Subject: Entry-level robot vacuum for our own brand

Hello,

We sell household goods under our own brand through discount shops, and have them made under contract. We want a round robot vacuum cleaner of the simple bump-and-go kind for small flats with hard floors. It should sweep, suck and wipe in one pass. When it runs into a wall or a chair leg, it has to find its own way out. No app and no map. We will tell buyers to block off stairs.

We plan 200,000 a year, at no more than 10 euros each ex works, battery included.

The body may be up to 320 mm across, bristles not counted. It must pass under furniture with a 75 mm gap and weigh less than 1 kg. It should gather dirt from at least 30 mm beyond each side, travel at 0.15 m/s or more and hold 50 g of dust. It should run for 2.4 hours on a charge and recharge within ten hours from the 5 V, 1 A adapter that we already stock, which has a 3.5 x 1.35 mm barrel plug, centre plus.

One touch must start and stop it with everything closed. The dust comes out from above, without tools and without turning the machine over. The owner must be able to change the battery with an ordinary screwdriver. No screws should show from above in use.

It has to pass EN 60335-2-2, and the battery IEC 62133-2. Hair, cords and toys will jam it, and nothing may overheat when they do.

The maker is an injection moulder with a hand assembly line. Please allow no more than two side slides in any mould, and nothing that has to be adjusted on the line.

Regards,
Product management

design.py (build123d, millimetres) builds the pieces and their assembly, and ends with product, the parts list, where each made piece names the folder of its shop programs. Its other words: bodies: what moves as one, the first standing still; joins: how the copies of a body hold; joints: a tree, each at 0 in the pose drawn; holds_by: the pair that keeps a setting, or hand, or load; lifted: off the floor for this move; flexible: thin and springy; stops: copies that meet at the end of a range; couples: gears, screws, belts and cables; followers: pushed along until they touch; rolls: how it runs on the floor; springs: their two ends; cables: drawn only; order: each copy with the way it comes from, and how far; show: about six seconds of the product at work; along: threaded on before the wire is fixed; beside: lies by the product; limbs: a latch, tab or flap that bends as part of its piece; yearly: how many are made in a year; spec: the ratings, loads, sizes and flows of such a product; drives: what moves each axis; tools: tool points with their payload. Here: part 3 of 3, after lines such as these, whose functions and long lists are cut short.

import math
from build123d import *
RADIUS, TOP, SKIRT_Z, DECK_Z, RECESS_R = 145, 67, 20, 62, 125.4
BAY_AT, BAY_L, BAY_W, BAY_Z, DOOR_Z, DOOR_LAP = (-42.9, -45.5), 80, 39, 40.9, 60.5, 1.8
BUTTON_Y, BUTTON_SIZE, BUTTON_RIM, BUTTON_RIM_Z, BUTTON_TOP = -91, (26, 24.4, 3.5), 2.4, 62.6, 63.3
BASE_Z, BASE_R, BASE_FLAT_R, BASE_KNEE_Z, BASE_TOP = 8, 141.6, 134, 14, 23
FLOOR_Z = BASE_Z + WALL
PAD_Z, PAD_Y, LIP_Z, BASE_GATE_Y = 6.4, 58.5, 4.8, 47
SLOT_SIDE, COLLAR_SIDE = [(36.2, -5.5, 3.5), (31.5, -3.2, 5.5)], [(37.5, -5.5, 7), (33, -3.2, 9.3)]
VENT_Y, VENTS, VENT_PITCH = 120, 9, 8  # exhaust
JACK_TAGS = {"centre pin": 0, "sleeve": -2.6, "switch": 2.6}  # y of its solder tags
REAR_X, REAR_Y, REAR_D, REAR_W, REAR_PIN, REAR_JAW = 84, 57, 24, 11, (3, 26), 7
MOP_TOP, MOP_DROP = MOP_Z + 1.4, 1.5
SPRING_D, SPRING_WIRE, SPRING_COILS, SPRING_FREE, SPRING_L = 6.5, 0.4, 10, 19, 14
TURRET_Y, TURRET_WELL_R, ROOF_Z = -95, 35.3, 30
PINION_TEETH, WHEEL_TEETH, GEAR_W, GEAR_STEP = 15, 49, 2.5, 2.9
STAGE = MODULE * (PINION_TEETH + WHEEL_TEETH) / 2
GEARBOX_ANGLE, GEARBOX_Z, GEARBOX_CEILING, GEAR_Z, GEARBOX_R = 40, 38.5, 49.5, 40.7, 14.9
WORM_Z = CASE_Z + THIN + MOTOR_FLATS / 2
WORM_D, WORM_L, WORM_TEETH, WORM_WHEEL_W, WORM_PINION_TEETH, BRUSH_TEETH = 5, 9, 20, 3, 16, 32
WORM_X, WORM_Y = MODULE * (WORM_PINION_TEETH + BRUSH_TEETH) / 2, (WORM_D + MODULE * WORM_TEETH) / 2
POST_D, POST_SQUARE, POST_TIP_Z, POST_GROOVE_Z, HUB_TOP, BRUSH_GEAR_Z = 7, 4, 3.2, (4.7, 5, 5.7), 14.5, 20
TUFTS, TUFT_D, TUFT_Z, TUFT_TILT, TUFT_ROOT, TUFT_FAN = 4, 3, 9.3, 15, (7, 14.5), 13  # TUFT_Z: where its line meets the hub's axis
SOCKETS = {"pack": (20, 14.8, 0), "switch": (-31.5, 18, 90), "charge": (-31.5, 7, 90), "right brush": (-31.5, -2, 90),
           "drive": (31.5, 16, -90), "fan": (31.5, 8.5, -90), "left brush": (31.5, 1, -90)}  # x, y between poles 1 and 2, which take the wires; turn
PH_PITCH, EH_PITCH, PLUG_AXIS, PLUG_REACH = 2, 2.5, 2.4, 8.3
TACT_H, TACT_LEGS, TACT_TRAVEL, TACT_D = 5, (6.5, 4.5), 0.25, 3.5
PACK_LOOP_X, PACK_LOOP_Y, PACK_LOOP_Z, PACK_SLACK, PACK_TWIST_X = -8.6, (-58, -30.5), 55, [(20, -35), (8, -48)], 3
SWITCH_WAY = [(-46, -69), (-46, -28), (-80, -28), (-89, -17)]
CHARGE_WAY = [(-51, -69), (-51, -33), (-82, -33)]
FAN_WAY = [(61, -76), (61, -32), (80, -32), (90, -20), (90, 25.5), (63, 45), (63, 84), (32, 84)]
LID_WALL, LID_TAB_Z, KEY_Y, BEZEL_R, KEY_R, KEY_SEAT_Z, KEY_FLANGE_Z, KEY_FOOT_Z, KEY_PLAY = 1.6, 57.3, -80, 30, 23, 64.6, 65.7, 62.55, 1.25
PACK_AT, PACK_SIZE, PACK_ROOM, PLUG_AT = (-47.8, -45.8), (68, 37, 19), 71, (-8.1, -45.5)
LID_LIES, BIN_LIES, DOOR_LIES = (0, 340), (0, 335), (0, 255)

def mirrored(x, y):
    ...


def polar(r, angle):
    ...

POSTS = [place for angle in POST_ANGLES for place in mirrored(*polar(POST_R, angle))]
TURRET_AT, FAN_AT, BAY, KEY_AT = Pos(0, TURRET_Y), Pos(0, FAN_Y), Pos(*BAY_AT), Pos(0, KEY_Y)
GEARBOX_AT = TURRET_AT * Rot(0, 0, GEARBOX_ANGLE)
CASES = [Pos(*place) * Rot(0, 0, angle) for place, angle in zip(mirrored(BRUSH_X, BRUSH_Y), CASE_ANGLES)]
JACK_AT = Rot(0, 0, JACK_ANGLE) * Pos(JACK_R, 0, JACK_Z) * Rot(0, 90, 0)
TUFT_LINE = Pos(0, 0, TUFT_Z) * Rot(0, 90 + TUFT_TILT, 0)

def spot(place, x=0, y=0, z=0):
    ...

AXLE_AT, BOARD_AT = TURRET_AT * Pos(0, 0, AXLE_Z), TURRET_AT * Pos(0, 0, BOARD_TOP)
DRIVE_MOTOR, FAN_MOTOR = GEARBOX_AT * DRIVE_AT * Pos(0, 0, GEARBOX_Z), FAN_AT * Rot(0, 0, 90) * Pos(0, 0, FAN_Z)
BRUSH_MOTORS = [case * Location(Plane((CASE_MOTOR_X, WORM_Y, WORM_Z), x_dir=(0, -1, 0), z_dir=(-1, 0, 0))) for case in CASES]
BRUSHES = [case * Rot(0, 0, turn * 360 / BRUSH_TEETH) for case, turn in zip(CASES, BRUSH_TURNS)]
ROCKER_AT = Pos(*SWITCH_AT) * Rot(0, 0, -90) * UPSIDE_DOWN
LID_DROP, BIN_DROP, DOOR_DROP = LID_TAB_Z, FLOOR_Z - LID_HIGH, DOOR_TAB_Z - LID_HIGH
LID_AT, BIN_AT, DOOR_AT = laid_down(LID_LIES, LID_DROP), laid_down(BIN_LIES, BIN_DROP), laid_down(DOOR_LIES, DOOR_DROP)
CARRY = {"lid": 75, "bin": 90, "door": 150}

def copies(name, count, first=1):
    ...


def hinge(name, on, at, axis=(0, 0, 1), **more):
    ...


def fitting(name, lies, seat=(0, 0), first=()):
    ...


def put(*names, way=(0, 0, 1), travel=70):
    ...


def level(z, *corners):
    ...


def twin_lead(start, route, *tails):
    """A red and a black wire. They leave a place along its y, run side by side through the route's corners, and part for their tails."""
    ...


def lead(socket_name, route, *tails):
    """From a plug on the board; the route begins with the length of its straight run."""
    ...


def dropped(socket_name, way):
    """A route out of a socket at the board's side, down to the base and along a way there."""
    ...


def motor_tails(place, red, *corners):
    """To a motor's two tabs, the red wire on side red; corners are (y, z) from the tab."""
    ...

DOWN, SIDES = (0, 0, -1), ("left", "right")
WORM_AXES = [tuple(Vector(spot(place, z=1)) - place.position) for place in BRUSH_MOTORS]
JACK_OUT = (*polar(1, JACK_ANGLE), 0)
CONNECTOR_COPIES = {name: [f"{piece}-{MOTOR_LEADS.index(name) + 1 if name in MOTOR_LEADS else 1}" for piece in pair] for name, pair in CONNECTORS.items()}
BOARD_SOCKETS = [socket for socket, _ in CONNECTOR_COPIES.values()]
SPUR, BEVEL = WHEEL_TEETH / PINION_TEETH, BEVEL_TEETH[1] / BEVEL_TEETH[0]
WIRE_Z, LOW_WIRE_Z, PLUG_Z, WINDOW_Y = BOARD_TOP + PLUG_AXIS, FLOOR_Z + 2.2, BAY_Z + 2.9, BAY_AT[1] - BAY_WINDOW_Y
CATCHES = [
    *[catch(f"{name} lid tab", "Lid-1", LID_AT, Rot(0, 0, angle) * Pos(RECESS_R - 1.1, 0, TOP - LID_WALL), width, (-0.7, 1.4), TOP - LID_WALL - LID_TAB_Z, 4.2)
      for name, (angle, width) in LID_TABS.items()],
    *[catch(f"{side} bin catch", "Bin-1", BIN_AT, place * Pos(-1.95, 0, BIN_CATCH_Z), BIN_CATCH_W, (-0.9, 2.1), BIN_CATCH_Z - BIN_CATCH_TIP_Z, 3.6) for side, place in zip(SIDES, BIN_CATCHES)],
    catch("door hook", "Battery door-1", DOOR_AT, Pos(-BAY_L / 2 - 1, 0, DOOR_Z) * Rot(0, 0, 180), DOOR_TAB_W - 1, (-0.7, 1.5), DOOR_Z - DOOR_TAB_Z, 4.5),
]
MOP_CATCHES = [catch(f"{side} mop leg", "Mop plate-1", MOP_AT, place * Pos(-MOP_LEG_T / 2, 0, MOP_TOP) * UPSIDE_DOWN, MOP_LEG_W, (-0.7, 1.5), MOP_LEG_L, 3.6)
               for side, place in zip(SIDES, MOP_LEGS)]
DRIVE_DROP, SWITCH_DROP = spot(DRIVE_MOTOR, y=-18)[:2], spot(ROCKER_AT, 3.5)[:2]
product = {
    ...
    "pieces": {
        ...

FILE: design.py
        "Supply socket": {"bought": "JST S2B-EH socket, 2 poles, 2.5 mm, 3 A", "material": "PA6", "finish": "white plastic", "grams": 0.25},
        "Supply plug": {"bought": "JST EHR-2 plug, 2 poles, 2.5 mm, 3 A", "material": "PA6", "finish": "white plastic", "grams": 0.17},
        "Start switch": {"bought": "tactile switch 6 x 6 x 5, through-hole, 1.6 N", "material": "pa6", "finish": "black plastic", "grams": 0.25},

        "Start switch plunger": {"bought": "tactile switch 6 x 6 x 5, through-hole, 1.6 N", "material": "pom", "finish": "grey plastic", "grams": 0.034},
        "Main switch": {"bought": "rectangular rocker switch 21 x 15, cut-out 19.2 x 13, 1-pole, 6 A", "material": "pa66", "finish": "black plastic", "grams": 2.8},
        "Main switch rocker": {"bought": "rectangular rocker switch 21 x 15, cut-out 19.2 x 13, 1-pole, 6 A", "material": "pa66", "finish": "#c0281e plastic", "grams": 0.9},
        "Charging socket": {"bought": "charging socket 3.5 x 1.35 with M8 neck, 5 V 1 A", "material": "pa6, glass-filled", "finish": "black plastic", "grams": 1,
                            "threads": [{"male": True, "d": 8, "pitch": 0.75, "from": [0, 0, -12], "to": [0, 0, 0]}]},
        "Charging socket nut": {"bought": "panel nut M8 x 0.75", "material": "brass", "finish": "nickel", "grams": 0.6,
                                "threads": [{"male": False, "d": 8, "pitch": 0.75, "from": [0, 0, -1.9], "to": [0, 0, -0.1]}]},
        "Hook tape": {"bought": "low-profile hook-and-loop tape 20 x 120, 1.8 closed", "material": "PA6", "finish": "white plastic", "grams": 0.8},
        "Loop tape": {"bought": "low-profile hook-and-loop tape 20 x 120, 1.8 closed", "material": "fabric", "finish": "white fabric", "grams": 0.7},
    },
    "bodies": {
        "frame": ["Base-1"],
        "swivel": ["Turret-1", "Turret cap-1", *copies("Turret screw", 2), "Turret collar-1", "Thrust washer-1"],
        "axle": ["Axle-1", "Bevel wheel-1", *copies("Drive wheel", 2), *copies("Tyre", 2)],
        "spindle": ["Spindle-1", "Bevel pinion-1", "Spindle gear-1"],
        "second gear": ["Cluster gear-2"], "first gear": ["Cluster gear-1"], "drive rotor": ["Drive motor shaft-1", "Motor pinion-1"],
        **{f"{side} brush": [f"Brush gear-{k}", f"Brush hub-{k}", *copies("Tuft", TUFTS, TUFTS * (k - 1) + 1)] for k, side in enumerate(SIDES, 1)},
        **{f"{side} worm wheel": [f"Worm wheel-{k}"] for k, side in enumerate(SIDES, 1)},
        **{f"{side} worm": [f"Brush motor shaft-{k}", f"Worm-{k}"] for k, side in enumerate(SIDES, 1)},
        **{f"{side} rear wheel": [f"Rear wheel-{k}"] for k, side in enumerate(SIDES, 1)},
        "fan": ["Fan motor shaft-1", "Impeller-1"], "mop": ["Mop plate-1", *copies("Hook tape", 2), *copies("Loop tape", 2), "Mop cloth-1"],
        "button": ["Start switch plunger-1", "Button-1", "Button lens-1"], "main switch": ["Main switch rocker-1"],
        "bin": ["Bin-1", "Bin cover-1", "Filter frame-1", "Filter-1", "Inlet gasket-1", "Outlet gasket-1"],
        "door": ["Battery door-1", "Door screw-1"], "lid": ["Lid-1", "Lid bezel-1"], "lid key": ["Lid key-1"],
    },
    "joins": [
        ["Turret collar-1", "Turret-1", "snap"], ["Bevel wheel-1", "Axle-1", "press"], ["Bevel pinion-1", "Spindle-1", "press"], ["Spindle gear-1", "Spindle-1", "press"],
        ["Motor pinion-1", "Drive motor shaft-1", "press"], ["Impeller-1", "Fan motor shaft-1", "press"], ["Fan gasket-1", "Fan cover-1", "glue"],
        *[[f"{a}-{k}", b.format(k), how] for k in (1, 2) for a, b, how in (
            ("Drive wheel", "Axle-1", "press"), ("Tyre", "Drive wheel-{}", "press"),
            ("Worm", "Brush motor shaft-{}", "press"), ("Brush hub", "Brush gear-{}", "snap"),
            ("Rear axle", "Base-1", "snap"), ("Hook tape", "Mop plate-1", "glue"), ("Loop tape", "Mop cloth-1", "sew"))],
        *[[f"Tuft-{k + 1}", f"Brush hub-{k // TUFTS + 1}", "press"] for k in range(2 * TUFTS)],  # each is anchored by a wire staple
        *[[name, "Main board-1", "solder"] for name in (*BOARD_SOCKETS, "Start switch-1")],
        *[[plug, socket, "press"] for socket, plug in CONNECTOR_COPIES.values()],
        ["Button-1", "Start switch plunger-1", "press"], ["Button lens-1", "Button-1", "glue"], ["Main switch-1", "Base-1", "snap"], ["Scraper-1", "Base-1", "glue"],
        ["Battery pack-1", "Shell-1", "rests"], ["Pack socket-1", "Shell-1", "rests"], ["Pack plug-1", "Pack socket-1", "press"],
        ["Bin cover-1", "Bin-1", "snap"], ["Filter-1", "Filter frame-1", "glue"], ["Inlet gasket-1", "Bin-1", "glue"], ["Outlet gasket-1", "Bin-1", "glue"],
        ["Lid bezel-1", "Lid-1", "glue"], ["Door nut-1", "Shell-1", "glue"], ["Door screw-1", "Battery door-1", "rests"],  # a driver turns it into the nut once the door is on
    ],
    "joints": [
        # The bevel pair is a differential. The motor turns the spindle; the swivel is the turret's turn on the spindle, which the bevels tie to the axle.
        # The turret's heading is spindle + swivel: it stays while the wheels run freely, and is carried round when they are held back.
        hinge("spindle", "frame", spot(TURRET_AT, z=GEARBOX_Z)), hinge("swivel", "spindle", spot(TURRET_AT, z=ROOF_Z)), hinge("axle", "swivel", spot(AXLE_AT), (1, 0, 0)),
        hinge("second gear", "frame", spot(GEARBOX_AT, STAGE, 0, GEAR_Z + GEAR_STEP)), hinge("first gear", "frame", spot(GEARBOX_AT, 2 * STAGE, 0, GEAR_Z)),
        hinge("drive rotor", "frame", spot(DRIVE_MOTOR)), hinge("fan", "frame", spot(FAN_MOTOR)),
        *[hinge(f"{side} brush", "frame", spot(place, z=BRUSH_GEAR_Z)) for side, place in zip(SIDES, CASES)],
        *[hinge(f"{side} worm wheel", "frame", spot(place, WORM_X, 0, WORM_Z)) for side, place in zip(SIDES, CASES)],
        *[hinge(f"{side} worm", "frame", spot(place), axis) for side, place, axis in zip(SIDES, BRUSH_MOTORS, WORM_AXES)],
        *[hinge(f"{side} rear wheel", "frame", (*p, REAR_D / 2), (1, 0, 0)) for side, p in zip(SIDES, mirrored(REAR_X, REAR_Y))],
        hinge("main switch", "frame", spot(ROCKER_AT, z=1), (-1, 0, 0), range=[0, 20], holds_by=["Main switch rocker-1", "Main switch-1"]),
        {"name": "button", "type": "slide", "on": "frame", "moves": "button", "at": [0, BUTTON_Y, BUTTON_TOP], "axis": list(DOWN), "range": [0, TACT_TRAVEL]},
        {"name": "mop", "type": "slide", "on": "frame", "moves": "mop", "at": [0, PAD_Y, FLOOR_Z], "axis": [0, 0, 1], "range": [-MOP_DROP, PAD_Z - MOP_TOP], "lifted": True},
        fitting("door", DOOR_LIES, BAY_AT), fitting("bin", BIN_LIES, first=["door"]), fitting("lid", LID_LIES, first=["door", "bin"]),
        {"name": "lid key", "type": "slide", "on": "lid", "moves": "lid key", "at": list(spot(LID_AT * KEY_AT, z=TOP)), "axis": [0, 0, 1], "range": [0, KEY_PLAY], "holds_by": "hand"},
    ],
    "stops": [{"joint": "lid key", "at": 0, "between": ["Lid key-1", "Lid-1"]}, {"joint": "lid key", "at": KEY_PLAY, "between": ["Lid key-1", "Lid bezel-1"]},
              {"joint": "mop", "at": -MOP_DROP, "between": ["left mop leg", "Base-1"]}, {"joint": "mop", "at": PAD_Z - MOP_TOP, "between": ["Mop plate-1", "Base-1"]}],
    "springs": [{"copy": "Mop spring-1", "from": ["mop", [0, PAD_Y, MOP_TOP]], "to": ["frame", [0, PAD_Y, MOP_TOP + SPRING_L]]}],
    "limbs": CATCHES + MOP_CATCHES,
    "followers": [{"joint": limb["name"], "between": [limb["name"], "Shell-1"], "toward": -1} for limb in CATCHES],
    "couples": [
        {"follows": "swivel", "drive": "axle", "ratio": BEVEL, "between": ["Bevel pinion-1", "Bevel wheel-1"]},
        {"follows": "second gear", "drive": "spindle", "ratio": -SPUR, "between": ["Cluster gear-2", "Spindle gear-1"]},
        {"follows": "first gear", "drive": "second gear", "ratio": -SPUR, "between": ["Cluster gear-1", "Cluster gear-2"]},
        {"follows": "drive rotor", "drive": "first gear", "ratio": -SPUR, "between": ["Motor pinion-1", "Cluster gear-1"]},
        *[{"follows": f"{side} worm wheel", "drive": f"{side} brush", "ratio": -BRUSH_TEETH / WORM_PINION_TEETH, "between": [f"Worm wheel-{k}", f"Brush gear-{k}"]} for k, side in enumerate(SIDES, 1)],
        *[{"follows": f"{side} worm", "drive": f"{side} worm wheel", "ratio": -WORM_TEETH, "between": [f"Worm-{k}", f"Worm wheel-{k}"]} for k, side in enumerate(SIDES, 1)],
    ],
    # The 7700 rpm motors give 0.5 mN m at 5950 rpm and stall at 2.2. Brushes: 40 to 1, 30% efficient. All gears and plain bearings are greased.
    # Travel: 34.9 to 1 and 77% to the spindle, 44.8 to 1 and 70% to the axle: 16 mN m there, or 1.1 N at 0.19 m/s. Rolling and the mop take 0.6 N, 0.85 with a damp cloth.
    # At a wall the tyres' push rises to 2.2 N; then 24 mN m on the spindle slip one tyre and swing the turret.
    # The fan runs at 8400 rpm on 1.3 mN m and draws about 2.5 l/s at 200 Pa.
    "drives": [
        {"joint": "spindle", "by": ["Drive motor-1", "Drive motor shaft-1"], "rated": 0.0134, "peak": 0.059, "speed": 1020},
        *[{"joint": f"{side} brush", "by": [f"Brush motor-{k}", f"Brush motor shaft-{k}"], "rated": 0.006, "peak": 0.026, "speed": 890} for k, side in enumerate(SIDES, 1)],
        {"joint": "fan", "by": ["Fan motor-1", "Fan motor shaft-1"], "rated": 0.0013, "peak": 0.0037, "speed": 50400},
    ],
    "tools": [{"on": "Base-1", "at": [0, SLOT_SIDE[1][1], LIP_Z], "payload_kg": 0.05}],
    "rolls": {"along": [0, -1, 0], "wheels": [["axle", "Tyre-1", "Tyre-2"], ["left rear wheel", "Rear wheel-1"], ["right rear wheel", "Rear wheel-2"]], "driven_by": "axle"},
    "beside": ["Lid-1", "Bin-1", "Battery door-1", "Door screw-1"],
    # Rails: 3.7 V from the pack, 1.2 A running, through a 2 A resettable fuse and the main switch; 5 V, 0.5 A from the charging socket to the charger,
    # through a 0.75 A resettable fuse, a clamp diode and a series diode, which keep a wrong or reversed adapter off it. The socket is centre plus: red on the centre pin's tag, black on the sleeve's; its switch tag stays free.
    # Drivers, each an AO3400A (5.7 A) with a diode, a 0.1 ohm shunt and its own output and input on the controller. At rated load: drive 0.25 A (0.55 stalled), fan 0.77 A (1.9),
    # each brush 0.18 A (0.55). They start in turn, the fan first, so the 2 A plugs see 1.7 A at most. The controller measures the rail, and stops all when, for each volt of it,
    # the drive draws over 0.12 A for 3 s, a brush 0.095 A for 0.5 s, or the fan 0.24 A for 2 s, which lets it run up. The button on the board starts and stops all motors, and the main switch cuts their rail. There are no brakes or encoders.
    # Each lead is a 26 AWG pair from a keyed plug on the board; none crosses a joint, and the long ones lie in forks on the base. The left brush is wired to turn the other way, so both sweep inward in front.
    # No plug fits where it would do harm: the motors' have 2 poles, the charging socket's 3 and the main switch's 4, and the pack's is of a larger series. Poles 1 and 2 take the wires.
    # The pack's lead has a loop of 100 to spare, which hangs in the free room in front of the bin's well. At the connector in the bay, red is on the inboard pole of both halves.
    "cables": [
        *twin_lead(Pos(PACK_AT[0] + PACK_SIZE[0] / 2, PACK_LOOP_Y[0], PACK_LOOP_Z) * Rot(0, 0, -90),
                   [*[(PACK_LOOP_X, y, PACK_LOOP_Z) for y in PACK_LOOP_Y], *level(PLUG_Z, (PLUG_AT[0], PACK_LOOP_Y[1]), (PLUG_AT[0], PLUG_AT[1] + 7.6))]),
        *lead("pack", [PACK_SLACK[0][1] - TURRET_Y - SOCKETS["pack"][1] - PLUG_REACH, *level(LOW_WIRE_Z, *PACK_SLACK),
                       *level(PLUG_Z, PACK_SLACK[1], (PACK_SLACK[1][0], WINDOW_Y), (PACK_TWIST_X, WINDOW_Y))],
              *[level(PLUG_Z, (PLUG_AT[0] + side, WINDOW_Y + side), (PLUG_AT[0] + side, PLUG_AT[1] - 5)) for side in (1, -1)]),
        *lead("switch", [*dropped("switch", SWITCH_WAY), *level(WIRE_Z - 6, SWITCH_WAY[-1], SWITCH_DROP), *level(WIRE_Z - 13, SWITCH_DROP)],
              *[[spot(ROCKER_AT, x, 0, z) for z in (-25, -20)] for x in (0, 7)]),
        *lead("charge", [*dropped("charge", CHARGE_WAY), spot(JACK_AT, 0, 6, -45), spot(JACK_AT, z=-36)],
              *[[spot(JACK_AT, x, JACK_TAGS[tag], -27), spot(JACK_AT, 0, JACK_TAGS[tag], -17)] for tag, x in (("centre pin", 1.5), ("sleeve", -1.5))]),
        *lead("drive", [10.8, *level(WIRE_Z, DRIVE_DROP), *level(ROOF_Z, DRIVE_DROP)], *motor_tails(DRIVE_MOTOR, 1, (-18, 0), (-1, 0))),
        *lead("fan", dropped("fan", FAN_WAY), *motor_tails(FAN_MOTOR, 1, (-14, 0), (-1, 0))),
        *lead("left brush", [35, *level(WIRE_Z - 11, spot(BRUSH_MOTORS[0], z=-36)[:2])], *motor_tails(BRUSH_MOTORS[0], -1, (0, -9), (0, -1))),
        *lead("right brush", [16, spot(BRUSH_MOTORS[1], z=-48), spot(BRUSH_MOTORS[1], z=-41)], *motor_tails(BRUSH_MOTORS[1], 1, (0, -5), (0, -1))),
    ],
    "order": [
        {"group": "spindle", "steps": [put("Spindle-1"), put("Bevel pinion-1", way=DOWN)]},
        *[{"group": f"{side} wheel", "steps": [put(f"Drive wheel-{k}"), put(f"Tyre-{k}", way=(1, 0, 0))]} for k, side in enumerate(SIDES, 1)],
        {"group": "axle", "steps": [put("Axle-1"), put("Bevel wheel-1", way=(1, 0, 0)), put("@left wheel", way=(1, 0, 0)), put("@right wheel", way=(-1, 0, 0))]},
        {"group": "turret", "steps": [put("Turret-1"), put("Thrust washer-1")]},
        {"group": "gearbox", "steps": [put("Gearbox plate-1"), put("Drive motor-1", "Drive motor shaft-1", way=DOWN), put("Motor pinion-1"), put(*copies("Gear pin", 2))]},
        *[{"group": f"{side} worm", "steps": [put(f"Brush motor-{k}", f"Brush motor shaft-{k}"), put(f"Worm-{k}", way=WORM_AXES[k - 1])]} for k, side in enumerate(SIDES, 1)],
        *[{"group": f"{side} brush", "steps": [put(f"Brush hub-{k + 1}"), *[put(f"Tuft-{k * TUFTS + n + 1}", way=Plane(BRUSHES[k] * Rot(0, 0, n * 360 / TUFTS) * TUFT_LINE).z_dir, travel=20) for n in range(TUFTS)]]}
          for k, side in enumerate(SIDES)],
        {"group": "fan", "steps": [put("Fan housing-1"), put("Fan motor-1", "Fan motor shaft-1", way=DOWN), put("Impeller-1")]},
        {"group": "board", "steps": [put("Main board-1"), put(*BOARD_SOCKETS), put("Start switch-1", "Start switch plunger-1")]},
        {"group": "shell", "steps": [put("Shell-1"), put("Door nut-1", way=DOWN), put("Pack socket-1")]},  # the socket's lead goes out through the bay's window, small plug first
        {"group": "cloth", "steps": [put("Mop cloth-1"), put("Loop tape-1", "Hook tape-1"), put("Loop tape-2", "Hook tape-2")]},  # the cloth places its hook strips
        {"group": "mop", "steps": [put("Mop plate-1"), put("Mop spring-1")]},
        *[{"group": f"{side} rear wheel", "steps": [put(f"Rear axle-{k}"), put(f"Rear wheel-{k}", way=(1, 0, 0))]} for k, side in enumerate(SIDES, 1)],
        put("Base-1"), put("@turret", way=DOWN), put("Turret collar-1"), put("@gearbox"), put("Cluster gear-1"), put("Cluster gear-2"),
        put("@spindle", way=DOWN), put("Spindle gear-1"),  # the turret is still open: an anvil under the bevel pinion backs this press
        put("Gearbox hood-1"), put(*copies("Gearbox screw", 3)), put("@axle", way=DOWN), put("Turret cap-1", way=DOWN), put(*copies("Turret screw", 2), way=DOWN),
        put(*copies("Brush case", 2)), put(*copies("Worm wheel pin", 2)), put(*copies("Brush gear", 2)), put(*copies("Worm wheel", 2)), put("@left worm"), put("@right worm"),
        put(*copies("Brush case lid", 2)), put(*copies("Case screw", 4)),
        put("@fan"), put("Fan cover-1"), put(*copies("Fan screw", 3)), put("Fan gasket-1"),
        put("@left rear wheel", way=DOWN), put("@right rear wheel", way=DOWN), put("Main switch-1", "Main switch rocker-1", way=DOWN),
        put("Charging socket-1", way=JACK_OUT, travel=25), put("Charging socket nut-1", way=[-v for v in JACK_OUT], travel=18),
        put("@board"), put(*copies("Board screw", 2)), put("Button-1"), put("Button lens-1"),
        *[put(CONNECTOR_COPIES[name][1], way=(*polar(1, turn + 90), 0), travel=7) for name, (_, _, turn) in reversed(SOCKETS.items())],  # the pack's goes in last, while the shell is held 70 above its seat
        put("@shell"), put(*copies("Shell screw", len(POSTS)), way=DOWN), put("Battery pack-1"), {"put": ["Pack plug-1"], "path": [[0, 7, 0], [0, 0, 30]]},
        put("Scraper-1", way=DOWN), put("@mop", way=DOWN), put("@cloth", way=DOWN), put("@left brush", way=DOWN), put("@right brush", way=DOWN),
        {"group": "filter", "steps": [put("Filter frame-1"), put("Filter-1")]},
        {"group": "bin", "steps": [put("Bin-1"), put("Inlet gasket-1", way=DOWN), put("Outlet gasket-1", way=DOWN), put("@filter"), put("Bin cover-1")]},
        {"group": "lid", "steps": [put("Lid-1"), put("Lid key-1"), put("Lid bezel-1")]},
        put("@lid"), put("@bin"), put("Battery door-1"), put("Door screw-1"),
    ],
    "show": [
        {"move": {"door.slide": CARRY["lid"], "main switch": 20}, "seconds": 0.4},
        {"move": {"door.turn": 180}, "seconds": 0.5},
        {"move": {"door.slide": DOOR_DROP, "bin.slide": CARRY["lid"]}, "seconds": 0.3},
        {"move": {"bin.turn": 180}, "seconds": 0.5},
        {"move": {"bin.slide": BIN_DROP, "lid.slide": CARRY["lid"]}, "seconds": 0.4},
        {"move": {"lid.turn": 180, "lid key": BUTTON_TOP - KEY_FOOT_Z}, "seconds": 0.5},
        {"move": {"lid.slide": LID_TAB_Z}, "seconds": 0.3},
        {"move": {"button": TACT_TRAVEL, "lid key": BUTTON_TOP - KEY_FOOT_Z - TACT_TRAVEL}, "seconds": 0.2},
        {"move": {"button": 0, "lid key": BUTTON_TOP - KEY_FOOT_Z}, "seconds": 0.2},
        *[{"move": {"spindle": heading - BEVEL * axle, "axle": axle, "left brush": -890 * second, "right brush": 890 * second, "fan": 3700 * second}, "seconds": 1, "steady": True}
          for second, (axle, heading) in enumerate([(790, 0), (790, -360), (1580, -360)], 1)],
    ],
    "spec": {"grams": 830, "volts": 3.7, "watts": 4.5, "run_hours": 2.4,
             "flows": [{"of": "air", "in": [0, SLOT_SIDE[1][1], LIP_Z + 1], "out": [0, VENT_Y, BASE_Z + 1], "open": {"bin.slide": BIN_DROP, "bin.turn": 180}}]},
}
